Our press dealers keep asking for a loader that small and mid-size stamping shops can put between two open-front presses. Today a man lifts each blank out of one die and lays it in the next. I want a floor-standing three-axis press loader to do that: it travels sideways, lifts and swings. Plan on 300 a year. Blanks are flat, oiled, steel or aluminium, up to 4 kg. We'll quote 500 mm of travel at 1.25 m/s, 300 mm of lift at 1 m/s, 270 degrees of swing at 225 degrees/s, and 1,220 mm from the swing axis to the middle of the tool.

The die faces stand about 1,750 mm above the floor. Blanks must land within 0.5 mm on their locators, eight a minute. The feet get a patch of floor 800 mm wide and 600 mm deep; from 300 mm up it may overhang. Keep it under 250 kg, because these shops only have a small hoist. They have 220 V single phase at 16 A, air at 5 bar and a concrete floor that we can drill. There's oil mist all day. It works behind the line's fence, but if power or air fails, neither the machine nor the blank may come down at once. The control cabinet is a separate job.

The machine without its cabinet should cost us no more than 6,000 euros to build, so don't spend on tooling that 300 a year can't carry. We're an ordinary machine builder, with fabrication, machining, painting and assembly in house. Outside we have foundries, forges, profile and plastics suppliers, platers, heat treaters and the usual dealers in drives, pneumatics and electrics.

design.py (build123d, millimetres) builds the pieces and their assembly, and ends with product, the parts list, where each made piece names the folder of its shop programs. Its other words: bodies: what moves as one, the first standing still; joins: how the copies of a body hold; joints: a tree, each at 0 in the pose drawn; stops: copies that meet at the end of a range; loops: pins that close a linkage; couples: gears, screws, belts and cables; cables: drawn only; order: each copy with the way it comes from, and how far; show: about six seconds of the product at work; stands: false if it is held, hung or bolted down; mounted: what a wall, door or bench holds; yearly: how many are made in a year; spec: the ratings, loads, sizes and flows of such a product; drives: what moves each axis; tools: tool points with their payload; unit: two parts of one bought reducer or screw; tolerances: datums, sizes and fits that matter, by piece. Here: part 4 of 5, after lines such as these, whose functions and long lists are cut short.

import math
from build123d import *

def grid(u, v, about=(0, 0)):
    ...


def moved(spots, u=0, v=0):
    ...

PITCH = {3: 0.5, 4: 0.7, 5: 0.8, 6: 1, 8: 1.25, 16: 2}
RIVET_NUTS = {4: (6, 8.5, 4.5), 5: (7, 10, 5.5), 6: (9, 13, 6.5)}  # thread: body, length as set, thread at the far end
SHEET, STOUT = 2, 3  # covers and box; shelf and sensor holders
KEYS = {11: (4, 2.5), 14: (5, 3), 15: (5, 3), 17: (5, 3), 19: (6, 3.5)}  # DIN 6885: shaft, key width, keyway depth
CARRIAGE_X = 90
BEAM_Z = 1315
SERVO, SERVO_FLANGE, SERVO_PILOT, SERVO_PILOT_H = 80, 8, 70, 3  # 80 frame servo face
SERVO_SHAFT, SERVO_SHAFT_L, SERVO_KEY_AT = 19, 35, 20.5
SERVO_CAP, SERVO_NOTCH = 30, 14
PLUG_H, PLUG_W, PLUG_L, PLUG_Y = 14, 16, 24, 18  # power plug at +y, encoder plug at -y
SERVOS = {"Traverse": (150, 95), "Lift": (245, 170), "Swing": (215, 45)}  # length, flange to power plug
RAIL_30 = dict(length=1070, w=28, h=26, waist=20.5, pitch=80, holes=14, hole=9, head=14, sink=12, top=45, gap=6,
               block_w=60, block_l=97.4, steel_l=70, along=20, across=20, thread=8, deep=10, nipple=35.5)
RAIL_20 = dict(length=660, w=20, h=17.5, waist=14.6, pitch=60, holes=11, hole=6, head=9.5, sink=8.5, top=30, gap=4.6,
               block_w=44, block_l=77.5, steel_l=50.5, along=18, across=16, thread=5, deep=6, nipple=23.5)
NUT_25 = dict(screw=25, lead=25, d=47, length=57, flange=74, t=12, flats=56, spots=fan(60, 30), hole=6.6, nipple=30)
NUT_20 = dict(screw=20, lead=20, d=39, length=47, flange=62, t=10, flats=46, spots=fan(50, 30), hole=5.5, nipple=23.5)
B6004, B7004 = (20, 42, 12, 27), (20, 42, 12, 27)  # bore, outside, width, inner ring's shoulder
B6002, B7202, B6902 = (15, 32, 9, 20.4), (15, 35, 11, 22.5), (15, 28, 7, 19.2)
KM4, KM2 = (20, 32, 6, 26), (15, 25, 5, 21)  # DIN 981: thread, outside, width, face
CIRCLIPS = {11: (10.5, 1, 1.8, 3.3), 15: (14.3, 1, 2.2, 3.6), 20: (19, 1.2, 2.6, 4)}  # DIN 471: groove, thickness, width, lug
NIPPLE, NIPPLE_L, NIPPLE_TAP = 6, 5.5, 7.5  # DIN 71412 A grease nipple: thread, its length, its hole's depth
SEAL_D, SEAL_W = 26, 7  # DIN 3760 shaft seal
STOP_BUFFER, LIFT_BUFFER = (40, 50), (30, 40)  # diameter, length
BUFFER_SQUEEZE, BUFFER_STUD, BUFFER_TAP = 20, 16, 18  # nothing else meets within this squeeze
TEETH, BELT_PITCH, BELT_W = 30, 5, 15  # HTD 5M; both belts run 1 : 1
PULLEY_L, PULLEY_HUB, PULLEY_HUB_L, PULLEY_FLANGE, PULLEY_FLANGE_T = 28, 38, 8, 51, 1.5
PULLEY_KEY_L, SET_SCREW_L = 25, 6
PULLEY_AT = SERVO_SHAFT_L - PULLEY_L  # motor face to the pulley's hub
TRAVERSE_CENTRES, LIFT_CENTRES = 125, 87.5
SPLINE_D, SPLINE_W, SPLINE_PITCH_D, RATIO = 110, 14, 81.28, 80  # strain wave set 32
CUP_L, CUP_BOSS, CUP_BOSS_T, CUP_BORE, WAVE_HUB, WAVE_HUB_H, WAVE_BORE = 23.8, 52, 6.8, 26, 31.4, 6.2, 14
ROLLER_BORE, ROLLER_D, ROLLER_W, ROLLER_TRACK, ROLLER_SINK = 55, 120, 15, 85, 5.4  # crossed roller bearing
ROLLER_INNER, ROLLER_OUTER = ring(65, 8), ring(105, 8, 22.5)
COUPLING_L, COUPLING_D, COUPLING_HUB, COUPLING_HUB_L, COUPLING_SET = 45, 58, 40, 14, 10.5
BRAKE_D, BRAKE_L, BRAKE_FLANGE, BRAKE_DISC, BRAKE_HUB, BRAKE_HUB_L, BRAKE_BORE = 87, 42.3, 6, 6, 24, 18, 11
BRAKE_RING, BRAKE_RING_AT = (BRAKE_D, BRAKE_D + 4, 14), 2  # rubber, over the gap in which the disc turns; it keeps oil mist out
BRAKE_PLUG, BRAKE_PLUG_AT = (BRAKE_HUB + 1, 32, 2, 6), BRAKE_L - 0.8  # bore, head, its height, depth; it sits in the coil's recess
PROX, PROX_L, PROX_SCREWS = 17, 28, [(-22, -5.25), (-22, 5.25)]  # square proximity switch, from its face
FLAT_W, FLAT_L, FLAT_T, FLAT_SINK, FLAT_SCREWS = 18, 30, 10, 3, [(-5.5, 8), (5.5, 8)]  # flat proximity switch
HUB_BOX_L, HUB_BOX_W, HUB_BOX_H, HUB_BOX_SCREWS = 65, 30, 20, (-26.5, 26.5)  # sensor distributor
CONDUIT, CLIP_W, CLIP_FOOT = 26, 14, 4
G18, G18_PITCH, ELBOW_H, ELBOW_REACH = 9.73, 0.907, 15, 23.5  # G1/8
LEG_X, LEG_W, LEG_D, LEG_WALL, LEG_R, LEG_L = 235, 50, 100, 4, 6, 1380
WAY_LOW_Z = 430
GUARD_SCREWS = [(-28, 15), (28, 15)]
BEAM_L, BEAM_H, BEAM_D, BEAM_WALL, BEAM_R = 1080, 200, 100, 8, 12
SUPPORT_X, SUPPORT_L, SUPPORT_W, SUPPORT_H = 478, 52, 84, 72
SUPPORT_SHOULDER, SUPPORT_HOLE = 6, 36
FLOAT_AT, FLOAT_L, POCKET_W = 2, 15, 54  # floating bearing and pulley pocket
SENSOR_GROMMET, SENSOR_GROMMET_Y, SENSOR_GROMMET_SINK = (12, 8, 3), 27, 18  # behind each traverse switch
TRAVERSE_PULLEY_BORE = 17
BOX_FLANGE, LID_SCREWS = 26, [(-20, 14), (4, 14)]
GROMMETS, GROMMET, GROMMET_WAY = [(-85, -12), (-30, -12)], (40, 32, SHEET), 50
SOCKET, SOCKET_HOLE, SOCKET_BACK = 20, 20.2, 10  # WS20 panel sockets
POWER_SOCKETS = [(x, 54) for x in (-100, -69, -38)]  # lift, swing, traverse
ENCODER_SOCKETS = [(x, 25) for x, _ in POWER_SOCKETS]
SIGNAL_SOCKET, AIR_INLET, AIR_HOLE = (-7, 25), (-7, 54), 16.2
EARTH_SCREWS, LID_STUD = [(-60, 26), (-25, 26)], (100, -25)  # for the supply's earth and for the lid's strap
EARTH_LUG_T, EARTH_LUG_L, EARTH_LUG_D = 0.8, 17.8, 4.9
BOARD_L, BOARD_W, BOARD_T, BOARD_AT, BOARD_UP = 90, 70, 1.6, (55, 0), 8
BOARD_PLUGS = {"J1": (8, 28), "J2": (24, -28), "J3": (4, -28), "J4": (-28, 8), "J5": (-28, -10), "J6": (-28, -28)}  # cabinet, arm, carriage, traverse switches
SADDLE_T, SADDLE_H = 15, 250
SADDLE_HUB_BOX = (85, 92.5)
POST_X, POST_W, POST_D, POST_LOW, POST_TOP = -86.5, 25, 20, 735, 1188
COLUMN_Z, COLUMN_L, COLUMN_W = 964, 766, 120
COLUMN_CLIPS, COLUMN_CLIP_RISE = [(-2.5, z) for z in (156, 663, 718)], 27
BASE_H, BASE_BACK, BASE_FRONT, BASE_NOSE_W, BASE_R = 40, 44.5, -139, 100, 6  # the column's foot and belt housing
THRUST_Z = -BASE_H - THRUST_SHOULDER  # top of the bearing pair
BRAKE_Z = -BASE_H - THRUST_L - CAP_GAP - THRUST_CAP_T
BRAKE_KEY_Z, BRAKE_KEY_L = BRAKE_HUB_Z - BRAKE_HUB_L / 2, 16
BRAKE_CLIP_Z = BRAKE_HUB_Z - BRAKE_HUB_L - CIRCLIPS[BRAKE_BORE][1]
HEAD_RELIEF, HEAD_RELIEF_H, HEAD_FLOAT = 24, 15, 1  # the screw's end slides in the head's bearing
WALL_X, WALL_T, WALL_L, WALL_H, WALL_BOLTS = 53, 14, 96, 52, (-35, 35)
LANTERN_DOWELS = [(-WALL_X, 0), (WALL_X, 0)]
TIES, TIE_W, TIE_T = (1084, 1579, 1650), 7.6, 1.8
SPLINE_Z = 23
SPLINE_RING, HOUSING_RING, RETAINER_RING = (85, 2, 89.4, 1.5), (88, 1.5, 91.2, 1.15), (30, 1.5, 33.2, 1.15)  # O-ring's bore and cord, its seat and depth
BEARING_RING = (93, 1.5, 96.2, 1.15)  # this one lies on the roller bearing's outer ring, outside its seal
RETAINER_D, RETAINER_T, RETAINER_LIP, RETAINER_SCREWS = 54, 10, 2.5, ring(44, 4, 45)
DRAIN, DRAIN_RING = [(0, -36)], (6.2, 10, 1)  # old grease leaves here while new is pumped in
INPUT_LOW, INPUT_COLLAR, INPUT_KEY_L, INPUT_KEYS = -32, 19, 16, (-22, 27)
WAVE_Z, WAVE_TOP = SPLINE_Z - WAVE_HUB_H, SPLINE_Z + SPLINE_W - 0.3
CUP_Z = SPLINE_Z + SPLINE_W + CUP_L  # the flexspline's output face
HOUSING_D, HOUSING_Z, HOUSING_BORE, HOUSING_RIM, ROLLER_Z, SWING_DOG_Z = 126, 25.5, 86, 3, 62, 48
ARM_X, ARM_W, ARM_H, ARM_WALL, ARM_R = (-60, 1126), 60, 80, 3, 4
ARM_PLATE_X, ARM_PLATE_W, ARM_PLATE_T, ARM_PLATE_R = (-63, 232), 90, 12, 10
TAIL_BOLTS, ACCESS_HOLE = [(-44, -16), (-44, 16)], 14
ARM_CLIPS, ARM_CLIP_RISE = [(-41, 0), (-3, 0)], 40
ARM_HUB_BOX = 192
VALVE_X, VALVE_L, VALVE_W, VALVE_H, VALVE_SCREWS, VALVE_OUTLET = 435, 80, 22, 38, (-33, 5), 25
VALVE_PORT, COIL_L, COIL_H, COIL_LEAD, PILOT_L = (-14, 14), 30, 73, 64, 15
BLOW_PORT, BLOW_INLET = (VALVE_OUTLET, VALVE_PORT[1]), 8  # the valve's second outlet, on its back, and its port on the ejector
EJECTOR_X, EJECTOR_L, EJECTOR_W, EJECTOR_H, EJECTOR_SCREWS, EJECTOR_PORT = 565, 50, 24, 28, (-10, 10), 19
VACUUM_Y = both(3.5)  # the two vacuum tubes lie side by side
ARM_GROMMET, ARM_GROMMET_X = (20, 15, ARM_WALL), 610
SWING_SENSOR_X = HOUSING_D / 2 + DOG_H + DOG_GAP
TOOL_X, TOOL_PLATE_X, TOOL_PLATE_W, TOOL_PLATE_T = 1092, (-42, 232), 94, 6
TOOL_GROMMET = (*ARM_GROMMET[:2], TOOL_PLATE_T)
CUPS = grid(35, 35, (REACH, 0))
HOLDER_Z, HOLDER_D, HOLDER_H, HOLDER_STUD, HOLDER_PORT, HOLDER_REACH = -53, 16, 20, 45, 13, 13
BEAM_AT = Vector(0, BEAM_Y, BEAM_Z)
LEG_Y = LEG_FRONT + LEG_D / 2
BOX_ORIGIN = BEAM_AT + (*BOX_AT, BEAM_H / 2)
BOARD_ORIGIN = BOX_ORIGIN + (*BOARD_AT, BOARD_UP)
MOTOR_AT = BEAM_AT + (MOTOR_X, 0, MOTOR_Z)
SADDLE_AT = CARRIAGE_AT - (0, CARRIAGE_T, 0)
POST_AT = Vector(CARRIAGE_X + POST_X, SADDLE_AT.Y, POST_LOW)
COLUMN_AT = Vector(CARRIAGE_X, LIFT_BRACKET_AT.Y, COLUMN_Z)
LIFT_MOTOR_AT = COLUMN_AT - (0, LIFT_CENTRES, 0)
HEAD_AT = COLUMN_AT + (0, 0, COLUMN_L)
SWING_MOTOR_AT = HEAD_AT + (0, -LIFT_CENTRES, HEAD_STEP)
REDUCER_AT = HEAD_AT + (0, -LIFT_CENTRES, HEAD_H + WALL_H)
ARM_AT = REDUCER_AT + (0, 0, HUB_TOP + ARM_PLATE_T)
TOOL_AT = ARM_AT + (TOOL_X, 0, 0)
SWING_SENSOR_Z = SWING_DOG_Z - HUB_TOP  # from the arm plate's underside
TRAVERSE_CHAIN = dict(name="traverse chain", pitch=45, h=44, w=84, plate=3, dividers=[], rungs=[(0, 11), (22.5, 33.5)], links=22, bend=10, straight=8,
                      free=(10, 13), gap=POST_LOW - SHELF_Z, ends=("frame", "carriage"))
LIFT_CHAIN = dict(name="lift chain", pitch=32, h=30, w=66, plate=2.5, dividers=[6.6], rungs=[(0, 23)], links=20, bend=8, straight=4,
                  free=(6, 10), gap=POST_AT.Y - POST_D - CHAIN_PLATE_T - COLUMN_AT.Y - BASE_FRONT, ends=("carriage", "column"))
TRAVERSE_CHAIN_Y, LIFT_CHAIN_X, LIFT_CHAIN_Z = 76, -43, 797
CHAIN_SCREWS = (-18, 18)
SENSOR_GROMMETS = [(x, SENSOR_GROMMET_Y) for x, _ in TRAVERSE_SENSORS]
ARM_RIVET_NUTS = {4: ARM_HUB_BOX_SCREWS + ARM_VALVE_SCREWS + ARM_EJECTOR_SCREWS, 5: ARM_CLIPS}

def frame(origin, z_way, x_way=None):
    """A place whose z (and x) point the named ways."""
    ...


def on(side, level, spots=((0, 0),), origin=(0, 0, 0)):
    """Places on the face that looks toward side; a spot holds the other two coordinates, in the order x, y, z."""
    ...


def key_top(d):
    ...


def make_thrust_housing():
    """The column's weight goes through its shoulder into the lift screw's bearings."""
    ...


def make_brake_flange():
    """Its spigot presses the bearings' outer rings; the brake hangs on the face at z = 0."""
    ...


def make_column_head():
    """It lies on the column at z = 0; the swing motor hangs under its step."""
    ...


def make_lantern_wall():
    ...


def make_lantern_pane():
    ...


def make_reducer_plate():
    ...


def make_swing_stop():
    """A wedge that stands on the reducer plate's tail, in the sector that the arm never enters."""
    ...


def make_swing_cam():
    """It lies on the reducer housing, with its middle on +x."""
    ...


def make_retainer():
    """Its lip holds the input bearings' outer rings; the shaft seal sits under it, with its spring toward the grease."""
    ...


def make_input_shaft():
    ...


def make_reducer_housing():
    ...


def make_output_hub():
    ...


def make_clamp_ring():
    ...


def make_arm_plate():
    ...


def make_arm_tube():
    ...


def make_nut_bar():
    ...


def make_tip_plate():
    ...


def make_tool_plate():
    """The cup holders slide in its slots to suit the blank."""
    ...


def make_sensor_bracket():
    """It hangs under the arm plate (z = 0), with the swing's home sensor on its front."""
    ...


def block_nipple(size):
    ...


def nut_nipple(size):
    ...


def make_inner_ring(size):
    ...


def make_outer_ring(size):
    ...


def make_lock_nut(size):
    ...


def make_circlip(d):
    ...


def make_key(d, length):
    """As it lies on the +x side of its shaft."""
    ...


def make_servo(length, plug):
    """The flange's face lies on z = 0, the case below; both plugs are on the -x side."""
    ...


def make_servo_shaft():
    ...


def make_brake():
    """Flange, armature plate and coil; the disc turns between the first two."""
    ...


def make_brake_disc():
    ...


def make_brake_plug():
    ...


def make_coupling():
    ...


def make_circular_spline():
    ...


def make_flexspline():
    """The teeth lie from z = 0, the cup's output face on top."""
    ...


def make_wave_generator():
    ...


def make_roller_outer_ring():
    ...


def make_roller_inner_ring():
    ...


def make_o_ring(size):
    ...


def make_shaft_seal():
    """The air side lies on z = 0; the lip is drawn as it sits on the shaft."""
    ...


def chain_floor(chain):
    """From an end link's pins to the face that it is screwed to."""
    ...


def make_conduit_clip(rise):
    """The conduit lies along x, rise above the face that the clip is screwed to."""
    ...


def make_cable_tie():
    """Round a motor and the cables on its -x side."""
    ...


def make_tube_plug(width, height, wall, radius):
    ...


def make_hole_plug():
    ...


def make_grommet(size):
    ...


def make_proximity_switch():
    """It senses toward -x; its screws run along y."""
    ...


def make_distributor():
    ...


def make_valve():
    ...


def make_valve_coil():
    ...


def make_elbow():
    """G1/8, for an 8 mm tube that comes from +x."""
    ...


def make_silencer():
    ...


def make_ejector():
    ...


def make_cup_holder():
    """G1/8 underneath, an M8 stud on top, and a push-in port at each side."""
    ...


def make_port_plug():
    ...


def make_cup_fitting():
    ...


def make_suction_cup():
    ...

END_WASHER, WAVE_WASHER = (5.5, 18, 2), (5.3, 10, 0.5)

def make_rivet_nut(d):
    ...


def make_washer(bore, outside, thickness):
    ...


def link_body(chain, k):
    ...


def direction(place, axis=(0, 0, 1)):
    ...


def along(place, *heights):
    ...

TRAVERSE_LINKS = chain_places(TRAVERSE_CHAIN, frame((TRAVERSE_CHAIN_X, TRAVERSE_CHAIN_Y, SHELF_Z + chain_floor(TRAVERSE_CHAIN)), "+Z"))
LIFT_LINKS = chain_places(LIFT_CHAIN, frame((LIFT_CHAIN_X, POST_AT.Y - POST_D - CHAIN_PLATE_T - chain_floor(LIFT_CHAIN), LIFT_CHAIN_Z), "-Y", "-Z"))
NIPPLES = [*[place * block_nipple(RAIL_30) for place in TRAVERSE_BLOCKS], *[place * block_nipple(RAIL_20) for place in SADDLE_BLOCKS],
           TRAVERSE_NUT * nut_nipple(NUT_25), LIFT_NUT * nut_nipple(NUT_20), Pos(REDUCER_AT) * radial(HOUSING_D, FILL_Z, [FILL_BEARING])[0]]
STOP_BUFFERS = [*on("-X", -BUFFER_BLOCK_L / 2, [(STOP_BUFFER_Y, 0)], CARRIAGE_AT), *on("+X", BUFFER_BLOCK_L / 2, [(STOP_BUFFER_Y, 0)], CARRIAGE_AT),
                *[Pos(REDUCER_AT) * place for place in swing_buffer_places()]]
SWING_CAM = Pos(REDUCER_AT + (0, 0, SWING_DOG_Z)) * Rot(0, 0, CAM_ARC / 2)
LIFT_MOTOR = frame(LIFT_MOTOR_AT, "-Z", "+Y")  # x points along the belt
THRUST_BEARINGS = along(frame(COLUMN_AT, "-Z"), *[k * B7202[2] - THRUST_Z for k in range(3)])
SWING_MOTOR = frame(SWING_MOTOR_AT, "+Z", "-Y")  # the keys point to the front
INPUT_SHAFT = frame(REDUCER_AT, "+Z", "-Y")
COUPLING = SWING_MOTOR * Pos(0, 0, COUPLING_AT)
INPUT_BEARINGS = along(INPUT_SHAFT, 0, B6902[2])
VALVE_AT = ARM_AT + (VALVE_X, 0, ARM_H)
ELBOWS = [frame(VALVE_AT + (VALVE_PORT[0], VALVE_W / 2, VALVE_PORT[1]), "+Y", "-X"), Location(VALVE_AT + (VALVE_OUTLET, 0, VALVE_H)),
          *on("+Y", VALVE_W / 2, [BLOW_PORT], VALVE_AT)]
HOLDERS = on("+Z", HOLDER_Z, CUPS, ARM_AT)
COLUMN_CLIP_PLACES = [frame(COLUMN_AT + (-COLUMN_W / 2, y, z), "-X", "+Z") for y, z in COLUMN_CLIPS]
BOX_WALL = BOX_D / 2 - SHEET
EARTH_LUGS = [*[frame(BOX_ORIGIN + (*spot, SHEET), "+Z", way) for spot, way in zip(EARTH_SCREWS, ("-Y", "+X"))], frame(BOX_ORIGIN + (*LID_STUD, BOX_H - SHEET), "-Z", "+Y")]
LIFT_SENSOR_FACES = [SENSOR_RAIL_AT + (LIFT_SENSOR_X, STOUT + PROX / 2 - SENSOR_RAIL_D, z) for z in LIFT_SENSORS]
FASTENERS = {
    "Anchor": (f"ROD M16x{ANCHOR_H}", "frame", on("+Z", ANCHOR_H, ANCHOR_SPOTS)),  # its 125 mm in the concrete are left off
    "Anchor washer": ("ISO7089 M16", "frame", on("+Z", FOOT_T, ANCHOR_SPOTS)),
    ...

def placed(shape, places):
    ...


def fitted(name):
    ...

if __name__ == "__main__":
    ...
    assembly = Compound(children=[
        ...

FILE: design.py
        frame(LIFT_MOTOR_AT, "-Z") * make_servo(*SERVOS["Lift"]),  # Lift motor-1
        LIFT_MOTOR * make_servo_shaft(),  # Lift motor shaft-1
        Location(COLUMN_AT - (0, 0, BASE_H)) * make_thrust_housing(),  # Thrust housing-1
        *placed(make_inner_ring(B7202), THRUST_BEARINGS[:2]),  # Thrust bearing inner
        *placed(make_outer_ring(B7202), THRUST_BEARINGS[:2]),  # Thrust bearing outer
        THRUST_BEARINGS[2] * make_lock_nut(KM2),  # Lift lock nut-1
        Location(COLUMN_AT + (0, 0, BRAKE_Z)) * make_brake_flange(),  # Brake flange-1
        Location(COLUMN_AT + (0, 0, BRAKE_KEY_Z)) * make_key(BRAKE_BORE, BRAKE_KEY_L),  # Brake key-1
        frame(COLUMN_AT + (0, 0, BRAKE_Z), "-Z", "-X") * make_brake(),  # Brake-1
        frame(COLUMN_AT + (0, 0, BRAKE_Z), "-Z") * make_brake_disc(),  # Brake disc-1
        Location(COLUMN_AT + (0, 0, BRAKE_CLIP_Z)) * make_circlip(BRAKE_BORE),  # Brake circlip-1
        frame(COLUMN_AT + (0, 0, BRAKE_Z - BRAKE_PLUG_AT), "-Z") * make_brake_plug(),  # Brake plug-1
        frame(COLUMN_AT + (0, 0, BRAKE_Z - BRAKE_RING_AT), "-Z") * make_washer(*BRAKE_RING),  # Brake ring-1
        Location(HEAD_AT) * make_inner_ring(B6002),  # Head bearing inner-1
        Location(HEAD_AT) * make_outer_ring(B6002),  # Head bearing outer-1
        INPUT_SHAFT * Pos(0, 0, -CIRCLIPS[B6902[0]][1]) * make_circlip(B6902[0]),  # Input circlip-1
        Location(HEAD_AT) * make_column_head(),  # Column head-1
        *placed(make_conduit_clip(COLUMN_CLIP_RISE), COLUMN_CLIP_PLACES),  # Column clip
        *placed(make_cable_tie(), [Location((LIFT_MOTOR_AT.X, LIFT_MOTOR_AT.Y, z)) for z in TIES]),  # Cable tie

        Location(SWING_MOTOR_AT) * make_servo(*SERVOS["Swing"]),  # Swing motor-1
        SWING_MOTOR * make_servo_shaft(),  # Swing motor shaft-1
        COUPLING * make_coupling(),  # Coupling-1
        *placed(make_lantern_wall(), on("+Z", -WALL_H, LANTERN_DOWELS, REDUCER_AT)),  # Lantern wall
        *placed(make_lantern_pane(), [frame(REDUCER_AT + (0, way * WALL_L / 2, -WALL_H / 2), side) for way, side in ((-1, "-Y"), (1, "+Y"))]),  # Lantern pane
        Location(REDUCER_AT) * make_reducer_plate(),  # Reducer plate-1
        Location(REDUCER_AT) * make_retainer(),  # Retainer-1
        Location(REDUCER_AT - (0, 0, RETAINER_LIP + SEAL_W)) * make_shaft_seal(),  # Shaft seal-1
        Location(REDUCER_AT + (0, 0, RETAINER_RING[3] / 2)) * make_o_ring(RETAINER_RING),  # Retainer O-ring-1
        *placed(make_washer(*DRAIN_RING), on("-Z", 0, DRAIN, REDUCER_AT)),  # Drain ring
        INPUT_SHAFT * make_input_shaft(),  # Input shaft-1
        *placed(make_key(B6902[0], INPUT_KEY_L), along(INPUT_SHAFT, INPUT_KEYS[0])),  # Input key
        *placed(make_key(WAVE_BORE, INPUT_KEY_L), along(INPUT_SHAFT, INPUT_KEYS[1])),  # Wave generator key
        *placed(make_inner_ring(B6902), INPUT_BEARINGS),  # Input bearing inner
        *placed(make_outer_ring(B6902), INPUT_BEARINGS),  # Input bearing outer
        INPUT_SHAFT * Pos(0, 0, SPLINE_Z) * make_wave_generator(),  # Wave generator-1
        INPUT_SHAFT * Pos(0, 0, WAVE_TOP) * make_washer(*END_WASHER),  # End washer-1
        Location(REDUCER_AT + (0, 0, SPLINE_Z - SPLINE_RING[3] / 2)) * make_o_ring(SPLINE_RING),  # O-ring-1
        Location(REDUCER_AT + (0, 0, SPLINE_Z + SPLINE_W + HOUSING_RING[3] / 2)) * make_o_ring(HOUSING_RING),  # Housing O-ring-1
        Location(REDUCER_AT + (0, 0, ROLLER_Z - BEARING_RING[3] / 2)) * make_o_ring(BEARING_RING),  # Bearing O-ring-1
        Location(REDUCER_AT + (0, 0, SPLINE_Z)) * make_circular_spline(),  # Circular spline-1
        Location(REDUCER_AT + (0, 0, SPLINE_Z)) * make_flexspline(),  # Flexspline-1
        Location(REDUCER_AT + (0, 0, CUP_Z - CUP_BOSS_T)) * make_clamp_ring(),  # Clamp ring-1
        Location(REDUCER_AT) * make_reducer_housing(),  # Reducer housing-1
        Location(REDUCER_AT + (0, 0, ROLLER_Z)) * make_roller_outer_ring(),  # Roller bearing outer-1
        Location(REDUCER_AT + (0, 0, ROLLER_Z)) * make_roller_inner_ring(),  # Roller bearing inner-1
        Location(REDUCER_AT) * make_output_hub(),  # Output hub-1
        SWING_CAM * make_swing_cam(),  # Swing cam-1
        Location(REDUCER_AT) * make_swing_stop(),  # Swing stop-1

        Location(ARM_AT) * make_arm_plate(),  # Arm plate-1
        Location(ARM_AT) * make_arm_tube(),  # Arm tube-1
        Location(ARM_AT + (0, 0, ARM_WALL)) * make_nut_bar(),  # Nut bar-1
        Location(TOOL_AT + (0, 0, ARM_WALL)) * make_tip_plate(),  # Tip plate-1
        *placed(make_tube_plug(ARM_W, ARM_H, ARM_WALL, ARM_R), [frame(ARM_AT + (x, 0, ARM_H / 2), side) for x, side in zip(ARM_X, ("-X", "+X"))]),  # Arm plug
        *placed(make_hole_plug(), on("+Z", ARM_H, TAIL_BOLTS, ARM_AT)),  # Hole plug
        *placed(make_rivet_nut(4), on("+Z", ARM_H, ARM_RIVET_NUTS[4], ARM_AT)),  # Arm rivet nut
        *placed(make_rivet_nut(5), on("+Z", ARM_H, ARM_RIVET_NUTS[5], ARM_AT)),  # Clip rivet nut
        *placed(make_conduit_clip(ARM_CLIP_RISE), on("+Z", ARM_H, ARM_CLIPS, ARM_AT)),  # Arm clip
        Location(ARM_AT - (0, 0, ARM_PLATE_T)) * make_sensor_bracket(),  # Sensor bracket-1
        Location(ARM_AT + (SWING_SENSOR_X, 0, SWING_SENSOR_Z - ARM_PLATE_T)) * make_proximity_switch(),  # Proximity switch-4
        Location(ARM_AT + (ARM_HUB_BOX, 0, ARM_H)) * make_distributor(),  # Distributor-2
        Location(VALVE_AT) * make_valve(),  # Valve-1
        Location(VALVE_AT) * make_valve_coil(),  # Valve coil-1
        *placed(make_elbow(), ELBOWS),  # Elbow
        *placed(make_silencer(), on("-Y", -VALVE_W / 2, [VALVE_PORT], VALVE_AT)),  # Silencer
        Location(ARM_AT + (EJECTOR_X, 0, ARM_H)) * make_ejector(),  # Ejector-1
        Location(ARM_AT + (ARM_GROMMET_X, 0, ARM_H)) * make_grommet(ARM_GROMMET),  # Arm grommet-1
        Location(TOOL_AT) * make_tool_plate(),  # Tool plate-1
        Location(TOOL_AT) * make_grommet(TOOL_GROMMET),  # Tool grommet-1
        *placed(make_cup_holder(), HOLDERS),  # Cup holder
        *placed(make_port_plug(), [holder * frame((HOLDER_REACH, 0, HOLDER_PORT), "+X") for holder in HOLDERS[2:]]),  # Port plug
        *placed(make_cup_fitting(), HOLDERS),  # Cup fitting
        *placed(make_suction_cup(), HOLDERS),  # Suction cup

        *fitted("Anchor"),  # Anchor
        *fitted("Anchor washer"),  # Anchor washer
        *fitted("Anchor nut"),  # Anchor nut
        *fitted("Shelf screw"),  # Shelf screw
        *fitted("Guard screw"),  # Guard screw
        *fitted("Shelf chain screw"),  # Shelf chain screw
        *fitted("Flat switch screw"),  # Flat switch screw
        *fitted("Rail screw"),  # Rail screw
        *fitted("Stop dowel"),  # Stop dowel
        *fitted("Stop bolt"),  # Stop bolt
        *fitted("Beam dowel"),  # Beam dowel
        *fitted("Beam bolt"),  # Beam bolt
        *fitted("Top bar screw"),  # Top bar screw
        *fitted("Top bar bolt"),  # Top bar bolt
        *fitted("Support dowel"),  # Support dowel
        *fitted("Support bolt"),  # Support bolt
        *fitted("Cap screw"),  # Cap screw
        *fitted("Support cover screw"),  # Support cover screw
        *fitted("Traverse motor screw"),  # Traverse motor screw
        *fitted("Tension washer"),  # Tension washer
        *fitted("Tension bolt"),  # Tension bolt
        *fitted("Motor cover screw"),  # Motor cover screw
        *fitted("End cover screw"),  # End cover screw
        *fitted("Standoff"),  # Standoff
        *fitted("Board screw"),  # Board screw
        *fitted("Box screw"),  # Box screw
        *fitted("Earth washer"),  # Earth washer
        *fitted("Earth screw"),  # Earth screw
        *fitted("Lid stud"),  # Lid stud
        *fitted("Lid stud washer"),  # Lid stud washer
        *fitted("Lid stud nut"),  # Lid stud nut
        *fitted("Lid screw"),  # Lid screw
        *fitted("Traverse motor set screw"),  # Traverse motor set screw
        *fitted("Traverse pulley set screw"),  # Traverse pulley set screw
        *fitted("Traverse nut screw"),  # Traverse nut screw
        *fitted("Traverse dog screw"),  # Traverse dog screw
        *fitted("Buffer block dowel"),  # Buffer block dowel
        *fitted("Buffer block bolt"),  # Buffer block bolt
        *fitted("Block screw"),  # Block screw
        *fitted("Bracket bolt"),  # Bracket bolt
        *fitted("Bracket dowel"),  # Bracket dowel
        *fitted("Saddle dowel"),  # Saddle dowel
        *fitted("Saddle bolt"),  # Saddle bolt
        *fitted("Lift block screw"),  # Lift block screw
        *fitted("Lift bracket bolt"),  # Lift bracket bolt
        *fitted("Lift bracket dowel"),  # Lift bracket dowel
        *fitted("Lift nut screw"),  # Lift nut screw
        *fitted("Lift switch screw"),  # Lift switch screw
        *fitted("Sensor rail screw"),  # Sensor rail screw
        *fitted("Carriage distributor screw"),  # Carriage distributor screw
        *fitted("Post screw"),  # Post screw
        *fitted("Hanger screw"),  # Hanger screw
        *fitted("Hanger chain screw"),  # Hanger chain screw
        *fitted("Plate chain screw"),  # Plate chain screw
        *fitted("Lift rail screw"),  # Lift rail screw
        *fitted("Lift stop dowel"),  # Lift stop dowel
        *fitted("Lift stop screw"),  # Lift stop screw
        *fitted("Lift dog screw"),  # Lift dog screw
        *fitted("Column dowel"),  # Column dowel
        *fitted("Foot bolt"),  # Foot bolt
        *fitted("Head bolt"),  # Head bolt
        *fitted("Lift motor screw"),  # Lift motor screw
        *fitted("Jack screw"),  # Jack screw
        *fitted("Thrust housing screw"),  # Thrust housing screw
        *fitted("Brake flange screw"),  # Brake flange screw
        *fitted("Brake screw"),  # Brake screw
        *fitted("Belt cover screw"),  # Belt cover screw
        *fitted("Chain bar screw"),  # Chain bar screw
        *fitted("Bar chain screw"),  # Bar chain screw

        *fitted("Column clip screw"),  # Column clip screw
        *fitted("Swing motor screw"),  # Swing motor screw
        *fitted("Head dowel"),  # Head dowel
        *fitted("Lantern dowel"),  # Lantern dowel
        *fitted("Lantern bolt"),  # Lantern bolt
        *fitted("Pane screw"),  # Pane screw
        *fitted("Retainer screw"),  # Retainer screw
        *fitted("Drain screw"),  # Drain screw
        *fitted("Spline screw"),  # Spline screw
        *fitted("Roller bearing screw"),  # Roller bearing screw
        *fitted("Cam screw"),  # Cam screw
        *fitted("Swing stop dowel"),  # Swing stop dowel
        *fitted("Swing stop bolt"),  # Swing stop bolt
        *fitted("Lift motor set screw"),  # Lift motor set screw
        *fitted("Coupling set screw"),  # Coupling set screw
        *fitted("Wave generator screw"),  # Wave generator screw
        *fitted("Flexspline screw"),  # Flexspline screw
        *fitted("Hub dowel"),  # Hub dowel
        *fitted("Arm plate screw"),  # Arm plate screw
        *fitted("Arm dowel"),  # Arm dowel
        *fitted("Arm bolt"),  # Arm bolt
        *fitted("Arm clip screw"),  # Arm clip screw
        *fitted("Arm distributor screw"),  # Arm distributor screw
        *fitted("Valve screw"),  # Valve screw
        *fitted("Ejector screw"),  # Ejector screw
        *fitted("Sensor bracket screw"),  # Sensor bracket screw
        *fitted("Swing switch screw"),  # Swing switch screw
        *fitted("Tool dowel"),  # Tool dowel
        *fitted("Tool screw"),  # Tool screw
        *fitted("Holder lower nut"),  # Holder lower nut
        *fitted("Holder lower washer"),  # Holder lower washer
        *fitted("Holder upper washer"),  # Holder upper washer
        *fitted("Holder upper nut"),  # Holder upper nut
    ])


# ================================================================== cables
BLACK_CABLE, GREY_CABLE, EARTH_WIRE, AIR_TUBE, BLACK_PLASTIC = "black rubber", "#55585e plastic", "#8fb82a plastic", "#30344a plastic", "#24262c plastic"
# What runs from the junction box through beam, leg and chains; the ties that hold it at the box's grommets and the chains' ends are left off
# d; end in the box; grommet and place in it; place in the bundle (across, up); place across the traverse chain and the lift chain
LINES = {
    "lift power": (9, POWER_SOCKETS[0], (0, -6, -6), (-10, -6), -28, 22.5),
    "swing power": (9, POWER_SOCKETS[1], (0, 6, -6), (-10, 6), -17, 12.5),
    "lift encoder": (7, ENCODER_SOCKETS[0], (0, -6, 6), (0, -6), -7, 1.8),
    "swing encoder": (7, ENCODER_SOCKETS[1], (0, 6, 6), (0, 6), 2, -6),
    "arm signals": (7, "J2", (1, 9, -3), (10, -11), 11, -13.8),
    "air": (8, AIR_INLET, (1, 1, -10), (10, 0), 20, -22.6),
    "carriage signals": (7, "J3", (1, 0, 0), (10, 11), 29, None),
}
# The conduit runs back under the arm's sweep, rises in the sector that the swing stop keeps free, and comes to the arm from above.
# body, place, heading; 1,100 of it lies free, of which the end of the swing takes 1,000; it is drawn at rest
CONDUIT_LOOP = [("column", (-78, -145, 1768), (-1, 0.1, 0)), ("column", (-143, -120, 1737), (-0.6, 0.45, -0.65)), ("column", (-202, -5, 1664), (-0.1, 1, 0)),
                ("column", (-195, 120, 1745), (0.25, 0.35, 1)), ("column", (-123, 115, 1915), (0.42, -0.5, 0.7)), ("arm", (-45, -120, 2005), (0.25, -1, 0.25))]


def cable(d, finish, *runs):
    return {"d": d, "finish": finish, "through": [point for run in runs for point in run]}


def waypoint(body, place, heading):
    return [body, [round(v, 2) for v in place], [round(v, 4) for v in Vector(heading).normalized()]]


def bends(body, d, *corners):
    """From corner to corner, round each with a radius of three diameters."""
    corners = [Vector(corner) for corner in corners]
    ways = [(b - a).normalized() for a, b in zip(corners, corners[1:])]
    points = [waypoint(body, corners[0], ways[0])]
    for corner, before, after in zip(corners[1:], ways, ways[1:]):
        reach = d * max(1, 3.1 * math.tan(math.radians(before.get_angle(after)) / 2))
        points += [waypoint(body, corner - before * reach, before), waypoint(body, corner + after * reach, after)]
    return points + [waypoint(body, corners[-1], ways[-1])]


def into_beam(end, grommet, z):
    """The corners from a socket, or from a plug on the board, down through a grommet to the height z."""
    x, y = moved([GROMMETS[grommet[0]]], *grommet[1:])[0]
    if end in BOARD_PLUGS:
        plug = BOARD_ORIGIN + (*BOARD_PLUGS[end], BOARD_T)
        corners = [plug, plug + (0, 0, 40), BOX_ORIGIN + (x, y, BOARD_UP + BOARD_T + 40)]
    else:
        corners = [BOX_ORIGIN + (end[0], BOX_WALL - SOCKET_BACK, end[1]), BOX_ORIGIN + (x, y, end[1])]
    return corners + [Vector(BOX_ORIGIN.X + x, BOX_ORIGIN.Y + y, z)]


def through_chain(chain, links, across):
    return [waypoint(link_body(chain, k), (link * Pos(chain["pitch"] / 2, across, 0)).position, direction(link, (1, 0, 0))) for k, link in enumerate(links)]


def to_carriage(name):
    """Box, beam, left leg and traverse chain."""
    d, end, grommet, (u, v), across, _ = LINES[name]
    x, y, chain_y = u - LEG_X, BOX_ORIGIN.Y + GROMMETS[0][1] + u, TRAVERSE_CHAIN_Y + across
    over_motor = [(290, y + 10, BEAM_Z + 62 + v), (150, y, BEAM_Z + v)] if grommet[0] else []
    corners = into_beam(end, grommet, BEAM_Z + v + 62 * grommet[0]) + over_motor + [
        (x, y, BEAM_Z + v), (x, LEG_Y + v, BEAM_Z + v), (x, LEG_Y + v, WAY_LOW_Z - v), (x, chain_y, WAY_LOW_Z - v), (x + 40, chain_y, WAY_LOW_Z - v)]
    return bends("frame", d, *corners) + through_chain(TRAVERSE_CHAIN, TRAVERSE_LINKS, across)


def up_from_chain(across):
    y, z = TRAVERSE_CHAIN_Y + across, TRAVERSE_LINKS[-1].position.Z
    return [(POST_AT.X - 20, y, z), (LIFT_CHAIN_X - 23, y, z), (LIFT_CHAIN_X - 23, y, LIFT_CHAIN_Z + 75 + across / 2)]


def to_column(name, *onward):
    """On over the hanger and through the lift chain, then along the column."""
    d, _, _, _, across, lift_across = LINES[name]
    x, rear, front = LIFT_CHAIN_X + lift_across, LIFT_LINKS[0].position.Y, LIFT_LINKS[-1].position.Y
    arch = up_from_chain(across)
    return (to_carriage(name) + bends("carriage", d, *arch, (x, rear, arch[-1][2]), (x, rear, LIFT_CHAIN_Z + 10))
            + through_chain(LIFT_CHAIN, LIFT_LINKS, lift_across) + bends("column", d, (x, front, COLUMN_Z - 8), (x, front, COLUMN_Z + 14), *onward))


def beside_motors(*places):
    """Corners at the motors' plugs: y from their axis, and z."""
    return [(CARRIAGE_X - SERVO / 2 - PLUG_H / 2, LIFT_MOTOR_AT.Y + y, z) for y, z in places]


def conduit(shift=0):
    x, y, top = CARRIAGE_X - COLUMN_W / 2 - COLUMN_CLIP_RISE, COLUMN_AT.Y + COLUMN_CLIPS[0][0], ARM_H + ARM_CLIP_RISE
    points = (bends("column", CONDUIT, CONDUIT_MOUTH, (x, y, COLUMN_Z + COLUMN_CLIPS[0][1] - 52), (x, y, COLUMN_Z + COLUMN_CLIPS[-1][1] + CLIP_W / 2))
              + [waypoint(*point) for point in CONDUIT_LOOP]
              + bends("arm", CONDUIT, ARM_AT + (ARM_CLIPS[0][0] - CLIP_W / 2, 0, top), ARM_AT + (30, 0, top)))
    return [[body, [place[0], place[1] + shift, place[2]], heading] for body, place, heading in points]


def on_arm(d, *corners):
    """Corners from the swing axis and the arm's top."""
    return bends("arm", d, *[ARM_AT + corner + (0, 0, ARM_H) for corner in corners])


def vacuum_tube(y, cup_y):
    port, nozzle, inside = HOLDER_Z + HOLDER_PORT - ARM_H, EJECTOR_X + EJECTOR_L / 2, ARM_WALL + 24 - ARM_H
    return on_arm(6, (nozzle, y, EJECTOR_PORT), (ARM_GROMMET_X, y, EJECTOR_PORT), (ARM_GROMMET_X, y, inside), (TOOL_X, y, inside), (TOOL_X, y, port - 8),
                  (CUPS[0][0] - 35, cup_y, port), (CUPS[0][0] - HOLDER_REACH, cup_y, port))


def traverse_lead(k):
    """Along the beam's roof, and down through the grommet behind its switch."""
    hole, high, low = BEAM_AT + (*SENSOR_GROMMETS[k], 0), 84 - 4 * k, -(BEAM_H + FLAT_T) / 2
    corners = into_beam(f"J{4 + k}", (1, 2 + 4 * k, 12 - 3 * k), BEAM_Z + high) + [BEAM_AT + (330, SENSOR_GROMMET_Y, high)]
    return bends("frame", 3, *corners, hole + (0, 0, high), hole + (0, 0, low), hole + (0, FLAT_L / 2 - SENSOR_GROMMET_Y, low))


def lug_end(k):
    return (EARTH_LUGS[k] * Pos(EARTH_LUG_L, 0, EARTH_LUG_D / 2)).position


def earth_wire():
    lug, rise = lug_end(0), POWER_SOCKETS[1][1] - SHEET - EARTH_LUG_D / 2
    return bends("frame", 3.5, lug, lug - (0, 12, 0), lug + (0, -12, rise), BOX_ORIGIN + (EARTH_SCREWS[0][0] - 2, BOX_WALL - SOCKET_BACK, POWER_SOCKETS[1][1]))


def lid_strap():
    """It is long enough for the lid to be lifted off."""
    base, lid = lug_end(1), lug_end(2)
    return bends("frame", 3.5, base, base + (12, 0, 0), (base.X + 12, base.Y, lid.Z), (lid.X, base.Y, lid.Z), lid)


def lift_lead(k):
    back = LIFT_SENSOR_FACES[k] + (PROX_L, 0, 0)
    port = CARRIAGE_PORT + (8 * (k - 1), 0, -HUB_BOX_L)
    turn, under = (20, 16) if back.Z < port.Z - 60 else (-24, 36)  # the top switch's lead dips, to enter from below
    return bends("carriage", 3, back, back + (9.8, 0, 0), back + (9.8, 0, turn), port - (0, 0, under), port)


CONDUIT_MOUTH = Vector(-44, -238, 1003)
CARRIAGE_PORT = SADDLE_AT + (SADDLE_HUB_BOX[0], -SADDLE_T - HUB_BOX_H / 2, SADDLE_HUB_BOX[1] + HUB_BOX_L / 2)
LIFT_PLUG, LIFT_ENCODER = COLUMN_Z + SERVOS["Lift"][1] - PLUG_L / 2, COLUMN_Z + SERVOS["Lift"][0] - (SERVO_CAP + PLUG_L) / 2
SWING_PLUG, SWING_ENCODER = SWING_MOTOR_AT.Z - SERVOS["Swing"][1] - PLUG_L / 2, SWING_MOTOR_AT.Z - SERVOS["Swing"][0] + (SERVO_CAP - PLUG_L) / 2
TRAVERSE_PLUG = MOTOR_AT + (-SERVOS["Traverse"][1], PLUG_Y, SERVO / 2 + PLUG_H)
TRAVERSE_ENCODER = MOTOR_AT + (SERVO_CAP / 2 - SERVOS["Traverse"][0], -PLUG_Y, SERVO / 2 + PLUG_H)
ARM_PORTS, VALVE_TOP, EJECTOR_IN = ARM_HUB_BOX + HUB_BOX_L / 2, VALVE_H + ELBOW_H, EJECTOR_X - EJECTOR_L / 2
UNDER_TIE = TIES[0] - 22
CABLES = [
    cable(9, BLACK_CABLE, bends("frame", 9, *into_beam(POWER_SOCKETS[2], (1, -9, -5), BEAM_Z + 76), TRAVERSE_PLUG + (0, 0, 18), TRAVERSE_PLUG)),
    cable(7, BLACK_CABLE, bends("frame", 7, *into_beam(ENCODER_SOCKETS[2], (1, -8, 6), BEAM_Z + 76), TRAVERSE_ENCODER + (0, 0, 14), TRAVERSE_ENCODER)),
    cable(9, BLACK_CABLE, to_column("lift power", *beside_motors((-PLUG_Y, UNDER_TIE), (-PLUG_Y, LIFT_PLUG)))),
    cable(7, BLACK_CABLE, to_column("lift encoder", *beside_motors((PLUG_Y, UNDER_TIE), (PLUG_Y, LIFT_ENCODER)))),
    cable(9, GREY_CABLE, to_column("swing power", *beside_motors((4.5, UNDER_TIE), (4.5, BEAM_Z), (PLUG_Y, SWING_ENCODER), (PLUG_Y, SWING_PLUG)))),
    cable(7, BLACK_CABLE, to_column("swing encoder", *beside_motors((-5, UNDER_TIE), (-5, BEAM_Z), (-PLUG_Y, SWING_ENCODER - 40), (-PLUG_Y, SWING_ENCODER)))),
    cable(4, BLACK_CABLE, bends("column", 4, *[COLUMN_AT + corner for corner in (
        (-SERVO / 2 - PLUG_H, -LIFT_CENTRES - PLUG_Y, SERVOS["Lift"][1]), (-68, -LIFT_CENTRES - PLUG_Y, SERVOS["Lift"][1]), (-63, -60, -BASE_H),
        (-58, 0, BRAKE_Z - 28), (-BRAKE_D / 2, 0, BRAKE_Z - 28))])),  # screw brake
    cable(6, GREY_CABLE, bends("frame", 6, *[BOX_ORIGIN + corner for corner in (
        (SIGNAL_SOCKET[0], BOX_WALL - SOCKET_BACK, SIGNAL_SOCKET[1]), (SIGNAL_SOCKET[0], 5, SIGNAL_SOCKET[1]), (20, 5, 62))],
        BOARD_ORIGIN + (*BOARD_PLUGS["J1"], 54), BOARD_ORIGIN + (*BOARD_PLUGS["J1"], BOARD_T))),
    cable(3.5, EARTH_WIRE, earth_wire()),
    cable(3.5, EARTH_WIRE, lid_strap()),
    *[cable(3, BLACK_CABLE, traverse_lead(k)) for k in range(3)],
    cable(7, GREY_CABLE, to_carriage("carriage signals"), bends(
        "carriage", 7, *up_from_chain(LINES["carriage signals"][4]), POST_AT + (-20, 7, 205), POST_AT + (-20, 7, 385), (CARRIAGE_PORT.X + 32, POST_AT.Y + 7, POST_LOW + 385),
        CARRIAGE_PORT + (32, 0, -90), CARRIAGE_PORT + (40, 0, 24), CARRIAGE_PORT + (-6, 0, 24), CARRIAGE_PORT + (-6, 0, 0))),
    *[cable(3, BLACK_CABLE, lift_lead(k)) for k in range(3)],
    cable(CONDUIT, BLACK_PLASTIC, conduit()),
    cable(7, BLACK_CABLE, to_column("arm signals", CONDUIT_MOUTH - (0, 4.5, 0))[:-1], conduit(-4.5),
          on_arm(7, (40, -4.5, ARM_CLIP_RISE), (70, -4.5, ARM_CLIP_RISE), (135, 0, 12), (ARM_PORTS - HUB_BOX_L, 0, 12))),
    cable(8, AIR_TUBE, to_column("air", CONDUIT_MOUTH + (0, 4.5, 0))[:-1], conduit(4.5),
          on_arm(8, (40, 4.5, ARM_CLIP_RISE), (70, 4.5, ARM_CLIP_RISE), (240, VALVE_W / 2 + ELBOW_H, VALVE_PORT[1]),
                 (VALVE_X + VALVE_PORT[0] - ELBOW_REACH, VALVE_W / 2 + ELBOW_H, VALVE_PORT[1]))),
    cable(5, GREY_CABLE, on_arm(5, (ARM_PORTS, 0, 14), (255, 0, 14), (305, 0, COIL_LEAD - 3), (VALVE_X - VALVE_L / 2 - PILOT_L - COIL_L, 0, COIL_LEAD))),
    cable(4, GREY_CABLE, on_arm(4, (ARM_PORTS, 8, 8), (290, 8, 8), (335, 18, 46), (485, 18, 46), (522, 8.5, 22), (EJECTOR_IN, 8.5, 22))),
    cable(4, GREY_CABLE, [waypoint("arm", ARM_AT + place, heading) for place, heading in (
        ((ARM_PORTS, -9, ARM_H + 12), (1, 0, 0)), ((256, -ARM_W / 2 - 5, ARM_H - 8), (1, -0.4, -1.2)), ((275, -ARM_W / 2 - 6, 30), (0, 0, -1)),
        ((190, -14, SWING_SENSOR_Z - ARM_PLATE_T), (-1, 0.3, 0)), ((SWING_SENSOR_X + PROX_L, 0, SWING_SENSOR_Z - ARM_PLATE_T), (-1, 0, 0)))]),
    cable(8, AIR_TUBE, on_arm(8, (VALVE_X + VALVE_OUTLET + ELBOW_REACH, 0, VALVE_TOP), (499, 0, VALVE_TOP), (526, 0, EJECTOR_PORT), (EJECTOR_IN, 0, EJECTOR_PORT))),
    cable(8, AIR_TUBE, on_arm(8, (VALVE_X + BLOW_PORT[0] + ELBOW_REACH, VALVE_W / 2 + ELBOW_H, BLOW_PORT[1]), (497, VALVE_W / 2 + ELBOW_H, BLOW_PORT[1]),
                              (526, 0, BLOW_INLET), (EJECTOR_IN, 0, BLOW_INLET))),
    *[cable(6, BLACK_CABLE, vacuum_tube(y, cup[1])) for y, cup in zip(VACUUM_Y, CUPS)],
    *[cable(6, BLACK_CABLE, bends("arm", 6, (near * Pos(HOLDER_REACH, 0, HOLDER_PORT)).position, (far * Pos(-HOLDER_REACH, 0, HOLDER_PORT)).position))
      for near, far in zip(HOLDERS[:2], HOLDERS[2:])],
]


# ================================================================== product
STEEL, SHEET_STEEL, ALUMINIUM, EXTRUDED = "mild steel S235", "steel DC01", "aluminium 6061-T6", "aluminium 6063-T6"
PALE, GREY, TEAL, BLACK = "#cdd2dc paint", "#aab0ba paint", "#7f9096 paint", "#26282e paint"
ANODISED = "#26282e anodised"
MADE = {  # name: material, finish
    **dict.fromkeys(["Foot plate", "Leg", "Cable leg", "Cross member", "Head plate", "Beam tube", "Rail pad", "Screw pad", "End lug", "Sling lug"], (STEEL, PALE)),
    **dict.fromkeys(["Shelf", "Box base", "Box lid"], (SHEET_STEEL, GREY)),
    **dict.fromkeys(["Cable guard", "Support cover", "Belt cover"], (SHEET_STEEL, BLACK)),
    **dict.fromkeys(["End cover", "Top bar", "Stop block"], (ALUMINIUM, PALE)),
    **dict.fromkeys(["Column", "Arm tube"], (EXTRUDED, PALE)),
    **dict.fromkeys(["Motor plate", "Carriage plate", "Buffer block", "Saddle", "Lift bracket", "Lift stop", "Chain bar", "Reducer plate", "Retainer", "Swing stop",
                     "Arm plate", "Nut bar", "Tip plate", "Tool plate"], (ALUMINIUM, "aluminium")),
    **dict.fromkeys(["Fixed support", "Floating support", "Screw cap", "Hanger post", "Hanger arm", "Chain plate", "Column foot", "Thrust housing", "Brake flange",
                     "Column head", "Lantern wall", "Reducer housing"], (ALUMINIUM, ANODISED)),
    **dict.fromkeys(["Input shaft", "Output hub", "Pulley spacer"], ("steel C45", "blackened steel")),
    **dict.fromkeys(["Nut bracket", "Traverse dog", "Lift dog", "Swing cam", "Nut strip", "Clamp ring"], (STEEL, "blackened steel")),
    "Motor cover": (SHEET_STEEL, PALE),
    "Sensor rail": (SHEET_STEEL, TEAL),
    "Sensor bracket": (SHEET_STEEL, "zinc steel"),
    "Stop pad": ("rubber NBR", "black rubber"),
    "Lantern pane": ("PC", "clear"),
    "Terminal board": ("FR4", "green plastic"),
}


def bought(name, material, finish, grams, *threads, **more):
    return {"bought": name, "material": material, "finish": finish, "grams": grams, **({"threads": list(threads)} if threads else {}), **more}


def thread(male, d, start, end, pitch=None):
    return {"male": male, "d": d, "pitch": pitch or PITCH[d], "from": list(start), "to": list(end)}


def tapped(d, spots, top, depth):
    return [thread(False, d, (*spot, top), (*spot, top - depth)) for spot in spots]


def nipple_thread(place):
    return thread(False, NIPPLE, place.position, (place * Pos(0, 0, -NIPPLE_TAP)).position)


def guide(name, title, size, rail_grams, block_grams):
    holes = tapped(size["thread"], grid(size["along"], size["across"]), size["top"], size["deep"]) + [nipple_thread(block_nipple(size))]
    return {f"{name} rail": bought(title, "bearing steel", "#8a909c ground steel", rail_grams), f"{name} block": bought(title, "bearing steel", "ground steel", block_grams, *holes)}


def ball_screw(name, title, size, span, nut_end, journal, grams):
    d, lead = size["screw"], size["lead"]
    return {f"{name} screw": bought(title, "bearing steel", "bright steel", grams[0], thread(True, d, (0, 0, span[0]), (0, 0, span[1]), lead),
                                    thread(True, journal[0], (0, 0, nut_end - journal[2] - 3), (0, 0, nut_end + 1), 1)),
            f"{name} nut": bought(title, "bearing steel", "grey steel", grams[1], thread(False, d, (0, 0, -size["t"]), (0, 0, size["length"] - size["t"]), lead),
                                  nipple_thread(nut_nipple(size))),
            f"{name} lock nut": bought(f"bearing lock nut M{journal[0]} x 1, self-locking", "steel", "blackened steel", grams[2], thread(False, journal[0], (0, 0, 0), (0, 0, journal[2]), 1))}


def bearing(name, title, grams):
    return {f"{name} inner": bought(title, "bearing steel", "bright steel", 0.35 * grams), f"{name} outer": bought(title, "bearing steel", "bright steel", 0.65 * grams)}


def servo(name, title, grams):
    return {f"{name} motor": bought(title, "aluminium", BLACK, grams - 150), f"{name} motor shaft": bought(title, "steel", "bright steel", 150)}


def pulley(bore, flanges):
    hole = thread(False, 5, (key_top(bore), 0, PULLEY_HUB_L / 2), (PULLEY_HUB / 2, 0, PULLEY_HUB_L / 2))
    return bought(f"timing pulley HTD 5M, 30 teeth, 15 mm belt, bore {bore}, keyway, {flanges}", "steel C45", "blackened steel", 270, hole)


def belt(centres):
    length = 2 * centres + TEETH * BELT_PITCH
    return bought(f"timing belt round-tooth 5 mm, 15 wide, endless, {length:.0f} long", "rubber", "black rubber", length / 20)


def key(d, length):
    return bought(f"round-ended shaft key {KEYS[d][0]} x {KEYS[d][0]} x {length} to DIN 6885", "steel C45", "bright steel", KEYS[d][0] ** 2 * length / 135)


def buffer(size, joules, grams):
    return bought(f"polyurethane stop buffer {size[0]} x {size[1]}, steel face, M8 x {BUFFER_STUD} stud, {joules} J in {BUFFER_SQUEEZE} mm", "rubber", "black rubber", grams,
                  thread(True, 8, (0, 0, 0), (0, 0, -BUFFER_STUD)))


def drag_chain(chain, grams):
    name, title = chain["name"].capitalize(), f"drag chain {chain['h']} x {chain['w']}, pitch {chain['pitch']}, with end links"
    floor = chain_floor(chain)
    inserts = [thread(False, 5, (chain["pitch"] / 2, y, -floor), (chain["pitch"] / 2, y, 6 - floor)) for y in CHAIN_SCREWS]
    return {f"{name} link": bought(title, "PA6-GF30", BLACK_PLASTIC, grams), f"{name} end": bought(title, "PA6-GF30", BLACK_PLASTIC, grams + 10, *inserts)}


def grommet(hole, bore, panel):
    return bought(f"rubber grommet for a {hole} mm hole, {hole} x {bore}, {panel} mm panel", "rubber", "black rubber", hole ** 2 * (panel + 4) / 1200, flexible=True)


def edging(panel):
    return bought(f"rubber edging strip for a {panel} mm panel, 140 long", "rubber", "black rubber", panel / 6 + 1)


def rivet_nut(d):
    body, length, threaded = RIVET_NUTS[d]
    return bought(f"blind rivet nut M{d}, small head, knurled", "steel", "zinc steel", body ** 2 * length / 320, *tapped(d, [(0, 0)], threaded - length, threaded))


def socket(title):
    return bought(f"keyed circular panel socket WS20, {title}", "zinc alloy", "nickel", 22, thread(True, SOCKET, (0, 0, 0), (0, 0, 13), 1))


def g18(male, start, end):
    return thread(male, G18, start, end, G18_PITCH)


REDUCER = "strain wave gear set, cup type, size 32, ratio 80, rated 118 N m"
ROLLER_BEARING = "bolted crossed roller bearing 55 x 120 x 15, sealed, static 29.5 kN"
BRAKE = "spring-applied brake 4 N m, 24 V 20 W, bore 11, with flange"
VALVE = "pneumatic solenoid valve 4/2, spring return, G1/8, 24 V DC 3 W"
SUCKER = "vacuum suction cup 60 mm, flat, nitrile, treaded for oiled sheet, G1/8 male, 207 N at 80 kPa, friction 0.5 on oil"
RIVETS = {  # name: thread, and the piece that each copy is set in
    "Leg rivet nut": (6, ["Cable leg"] * 2 + ["Leg"] * 2), "Guard rivet nut": (4, ["Cable guard"] * len(GUARD_SCREWS)), "Box rivet nut": (4, ["Box base"] * 2 * len(LID_SCREWS)),
    "Arm rivet nut": (4, ["Arm tube"] * len(ARM_RIVET_NUTS[4])), "Clip rivet nut": (5, ["Arm tube"] * len(ARM_RIVET_NUTS[5]))}
BOUGHT = {
    **guide("Traverse", "profile rail and carriages 30, standard, 1070 long, 38.7 kN", RAIL_30, 4780, 880),
    **guide("Lift", "profile rail and carriages 20, standard, 660 long, 17.8 kN", RAIL_20, 1455, 300),
    **ball_screw("Traverse", "high-speed ball screw and nut 25 x 25, end-cap return, d x n 100,000, thread 964 long, 16.6 kN, ends machined", NUT_25,
                 (-SUPPORT_X - SUPPORT_SHOULDER, SUPPORT_X + FLOAT_AT), -SUPPORT_X - SUPPORT_SHOULDER - 2 * B7004[2], KM4, (3620, 658, 19)),
    **ball_screw("Lift", "high-speed ball screw and nut 20 x 20, end-cap return, d x n 100,000, thread 773 long, 11.1 kN, ends machined", NUT_20,
                 (-PULLEY_AT, COLUMN_L - HEAD_FLOAT), THRUST_Z - 2 * B7202[2], KM2, (1900, 382, 10)),
    **bearing("Fixed bearing", "angular contact ball bearing 7004, 20 x 42 x 12, sealed", 68),
    **bearing("Thrust bearing", "angular contact ball bearing 7202, 15 x 35 x 11, sealed", 46),
    **{f"{name} {part}": {"bought": f"BEARING {size}"} for name, size in (("Floating bearing", 6004), ("Head bearing", 6002), ("Input bearing", 6902)) for part in ("inner", "outer")},
    **servo("Traverse", "AC servo motor, 80 frame, short type, 150 long, 220 V 750 W, 2.4 N m, 3000 rpm, absolute encoder, 24 V brake 2.4 N m, closes in 70 ms", 3100),
    **servo("Lift", "AC servo motor, 80 frame, 220 V 1 kW, 3.2 N m, 3000 rpm, absolute encoder, 24 V brake", 4600),
    **servo("Swing", "AC servo motor, 80 frame, 220 V 750 W, 2.4 N m, 3000 rpm, absolute encoder, 24 V brake", 3800),
    "Motor pulley": pulley(SERVO_SHAFT, "two flanges"), "Traverse pulley": pulley(TRAVERSE_PULLEY_BORE, "one flange"), "Lift pulley": pulley(B7202[0], "one flange"),
    "Traverse belt": belt(TRAVERSE_CENTRES), "Lift belt": belt(LIFT_CENTRES),
    "Traverse key": key(TRAVERSE_PULLEY_BORE, PULLEY_KEY_L), "Lift key": key(B7202[0], PULLEY_KEY_L), "Brake key": key(BRAKE_BORE, BRAKE_KEY_L),
    "Input key": key(B6902[0], INPUT_KEY_L), "Wave generator key": key(WAVE_BORE, INPUT_KEY_L),
    "Traverse circlip": bought("shaft circlip DIN 471 20 x 1.2, groove 19 x 1.3", "spring steel", "blackened steel", 1.3, flexible=True),
    "Input circlip": bought("shaft circlip DIN 471 15 x 1, groove 14.3 x 1.1", "spring steel", "blackened steel", 0.7, flexible=True),
    "Brake circlip": bought("shaft circlip DIN 471 11 x 1, groove 10.5 x 1.1", "spring steel", "blackened steel", 0.4, flexible=True),
    "Brake": bought(BRAKE, "steel", "blackened steel", 1080), "Brake disc": bought(BRAKE, "steel", "blackened steel", 80),
    "Brake ring": bought("rubber cover ring for an 87 mm spring-applied brake", "rubber", "black rubber", 9, flexible=True),
    "Brake plug": bought("rubber hole plug 25 mm, flat head 32", "rubber", "black rubber", 5, flexible=True),
    "Coupling": bought("disc coupling 58 x 45, bores 19 and 15, keyways, 25 N m", "aluminium", ANODISED, 210,
                       *[thread(False, 5, (key_top(d), 0, z), (COUPLING_HUB / 2, 0, z)) for d, z in ((SERVO_SHAFT, COUPLING_SET), (B6902[0], COUPLING_L - COUPLING_SET))]),
    "Circular spline": bought(REDUCER, "cast iron", "grey steel", 445), "Flexspline": bought(REDUCER, "alloy steel", "bright steel", 178),
    "Wave generator": bought(REDUCER, "bearing steel", "bright steel", 267),
    "End washer": bought("large washer DIN 440 M5, 5.5 x 18 x 2", "steel", "zinc steel", 3.6),
    **{name: {"bought": f"ORING {size[0]}x{size[1]}"}
       for name, size in (("O-ring", SPLINE_RING), ("Housing O-ring", HOUSING_RING), ("Bearing O-ring", BEARING_RING), ("Retainer O-ring", RETAINER_RING))},
    "Shaft seal": bought("rotary shaft seal 15 x 26 x 7, type A, nbr", "rubber", "black rubber", 5.5),
    "Drain ring": bought("flat sealing ring DIN 7603 6 x 10 x 1, copper, for M6", "copper", "copper", 0.4),
    "Grease nipple": bought("cone grease nipple M6 x 1, straight, to DIN 71412", "zinc steel", "zinc steel", 3.1, thread(True, NIPPLE, (0, 0, -NIPPLE_L), (0, 0, 0))),
    "Roller bearing outer": bought(ROLLER_BEARING, "bearing steel", "blackened steel", 631),
    "Roller bearing inner": bought(ROLLER_BEARING, "bearing steel", "blackened steel", 369, *tapped(5, ROLLER_INNER, ROLLER_W, ROLLER_W)),
    "Stop buffer": buffer(STOP_BUFFER, 80, 125), "Buffer": buffer(LIFT_BUFFER, 60, 65),  # 10 and 7 kN at that squeeze
    **drag_chain(TRAVERSE_CHAIN, 45), **drag_chain(LIFT_CHAIN, 26),
    "Column clip": bought("conduit clip 26, low", "PA6", BLACK_PLASTIC, 9), "Arm clip": bought("conduit clip 26, raised", "PA6", BLACK_PLASTIC, 11),
    "Cable tie": bought("cable tie 7.6 x 370, nylon, 540 N", "PA6", "white plastic", 5, flexible=True),
    "Leg plug": bought("tube end plug for tube 100 x 50 x 4", "LDPE", "#cdd2dc plastic", 18),
    "Arm plug": bought("tube end plug for tube 80 x 60 x 3", "LDPE", "#aab0ba plastic", 17),
    "Hole plug": bought("hole plug 14 mm, flat head 17", "LDPE", "#cdd2dc plastic", 0.6, flexible=True),
    **{name: rivet_nut(d) for name, (d, _) in RIVETS.items()},
    "Leg edging": edging(LEG_WALL), "Beam edging": edging(BEAM_WALL),
    "Earth lug": bought("ring cable lug M5, 2.5 mm2, insulated", "copper", "tin", 0.85),
    "Box grommet": grommet(*GROMMET), "Beam grommet": grommet(*SENSOR_GROMMET), "Arm grommet": grommet(*ARM_GROMMET), "Tool grommet": grommet(*TOOL_GROMMET),
    "Motor socket": socket("6 pins, 500 V 25 A"), "Encoder socket": socket("7 pins, 10 A"), "Signal socket": socket("15 pins, 5 A"),
    "Socket nut": bought("panel nut M20 x 1", "brass", "nickel", 3.5, thread(False, SOCKET, (0, 0, 0), (0, 0, 3), 1)),
    "Air inlet": bought("push-in bulkhead union M16 x 1, 8 mm tube, 10 bar", "brass", "nickel", 32, thread(True, 16, (0, 0, 0), (0, 0, 18), 1)),
    "Air inlet nut": bought("panel nut M16 x 1", "brass", "nickel", 2.8, thread(False, 16, (0, 0, 0), (0, 0, 3), 1)),
    "Traverse switch": bought("inductive proximity sensor, flat, 5 mm range, 24 V, with lead", "ABS", BLACK_PLASTIC, 25),
    "Proximity switch": bought("inductive proximity sensor, 17 square, 5 mm range, 24 V, with lead", "ABS", "#e08a30 plastic", 30),
    "Distributor": bought("sensor distributor, 4 ways, 24 V 2 A", "PA6", BLACK_PLASTIC, 55),
    "Valve": bought(VALVE, "aluminium", "aluminium", 150, g18(False, (VALVE_OUTLET, 0, VALVE_H), (VALVE_OUTLET, 0, VALVE_H - 8)),
                    *[g18(False, (x, way * VALVE_W / 2, z), (x, way * (VALVE_W / 2 - 8), z)) for (x, z), way in ((VALVE_PORT, -1), (VALVE_PORT, 1), (BLOW_PORT, 1))]),
    "Valve coil": bought(VALVE, "PA6", BLACK_PLASTIC, 75),
    "Elbow": bought("push-in elbow G1/8, 8 mm tube, swivelling, 10 bar", "brass", "#3c4478 plastic", 14, g18(True, (0, 0, 0), (0, 0, -6))),
    "Silencer": bought("sintered exhaust silencer G1/8", "brass", "brass", 7, g18(True, (0, 0, 0), (0, 0, -6))),
    "Ejector": bought("vacuum ejector with non-return valve, blow-off port with throttle and 1.5 bar check valve, filter and 24 V vacuum switch, 5 bar, 85 kPa", "PA6", BLACK_PLASTIC, 80),
    "Cup holder": bought("suction cup holder, M8 stud, G1/8, two 6 mm ports", "aluminium", ANODISED, 28,
                         g18(False, (0, 0, 0), (0, 0, 8)), thread(True, 8, (0, 0, HOLDER_H), (0, 0, HOLDER_H + HOLDER_STUD))),
    "Port plug": bought("blanking plug for a 6 mm push-in port", "acetal (POM)", BLACK_PLASTIC, 0.6),
    "Cup fitting": bought(SUCKER, "brass", "blackened steel", 12.5, g18(True, (0, 0, 0), (0, 0, 7.5))),
    "Suction cup": bought(SUCKER, "nitrile rubber", "black rubber", 10),
}


def copies(name, count):
    return [f"{name}-{k + 1}" for k in range(count)]


def first(*names):
    return [f"{name}-1" for name in names]


def fasteners_on(body):
    return [copy for name, (_, owner, places) in FASTENERS.items() if owner == body for copy in copies(name, len(places))]


def link_copy(chain, k):
    name = chain["name"].capitalize()
    return f"{name} end-1" if k == 0 else f"{name} end-2" if k == chain["links"] - 1 else f"{name} link-{k}"


def rivets(*names):
    return [copy for name in names for copy in copies(name, len(RIVETS[name][1]))]


CHAINS = ((TRAVERSE_CHAIN, TRAVERSE_LINKS), (LIFT_CHAIN, LIFT_LINKS))
STOP_BUFFER_COPIES, NIPPLE_COPIES = copies("Stop buffer", len(STOP_BUFFERS)), copies("Grease nipple", len(NIPPLES))
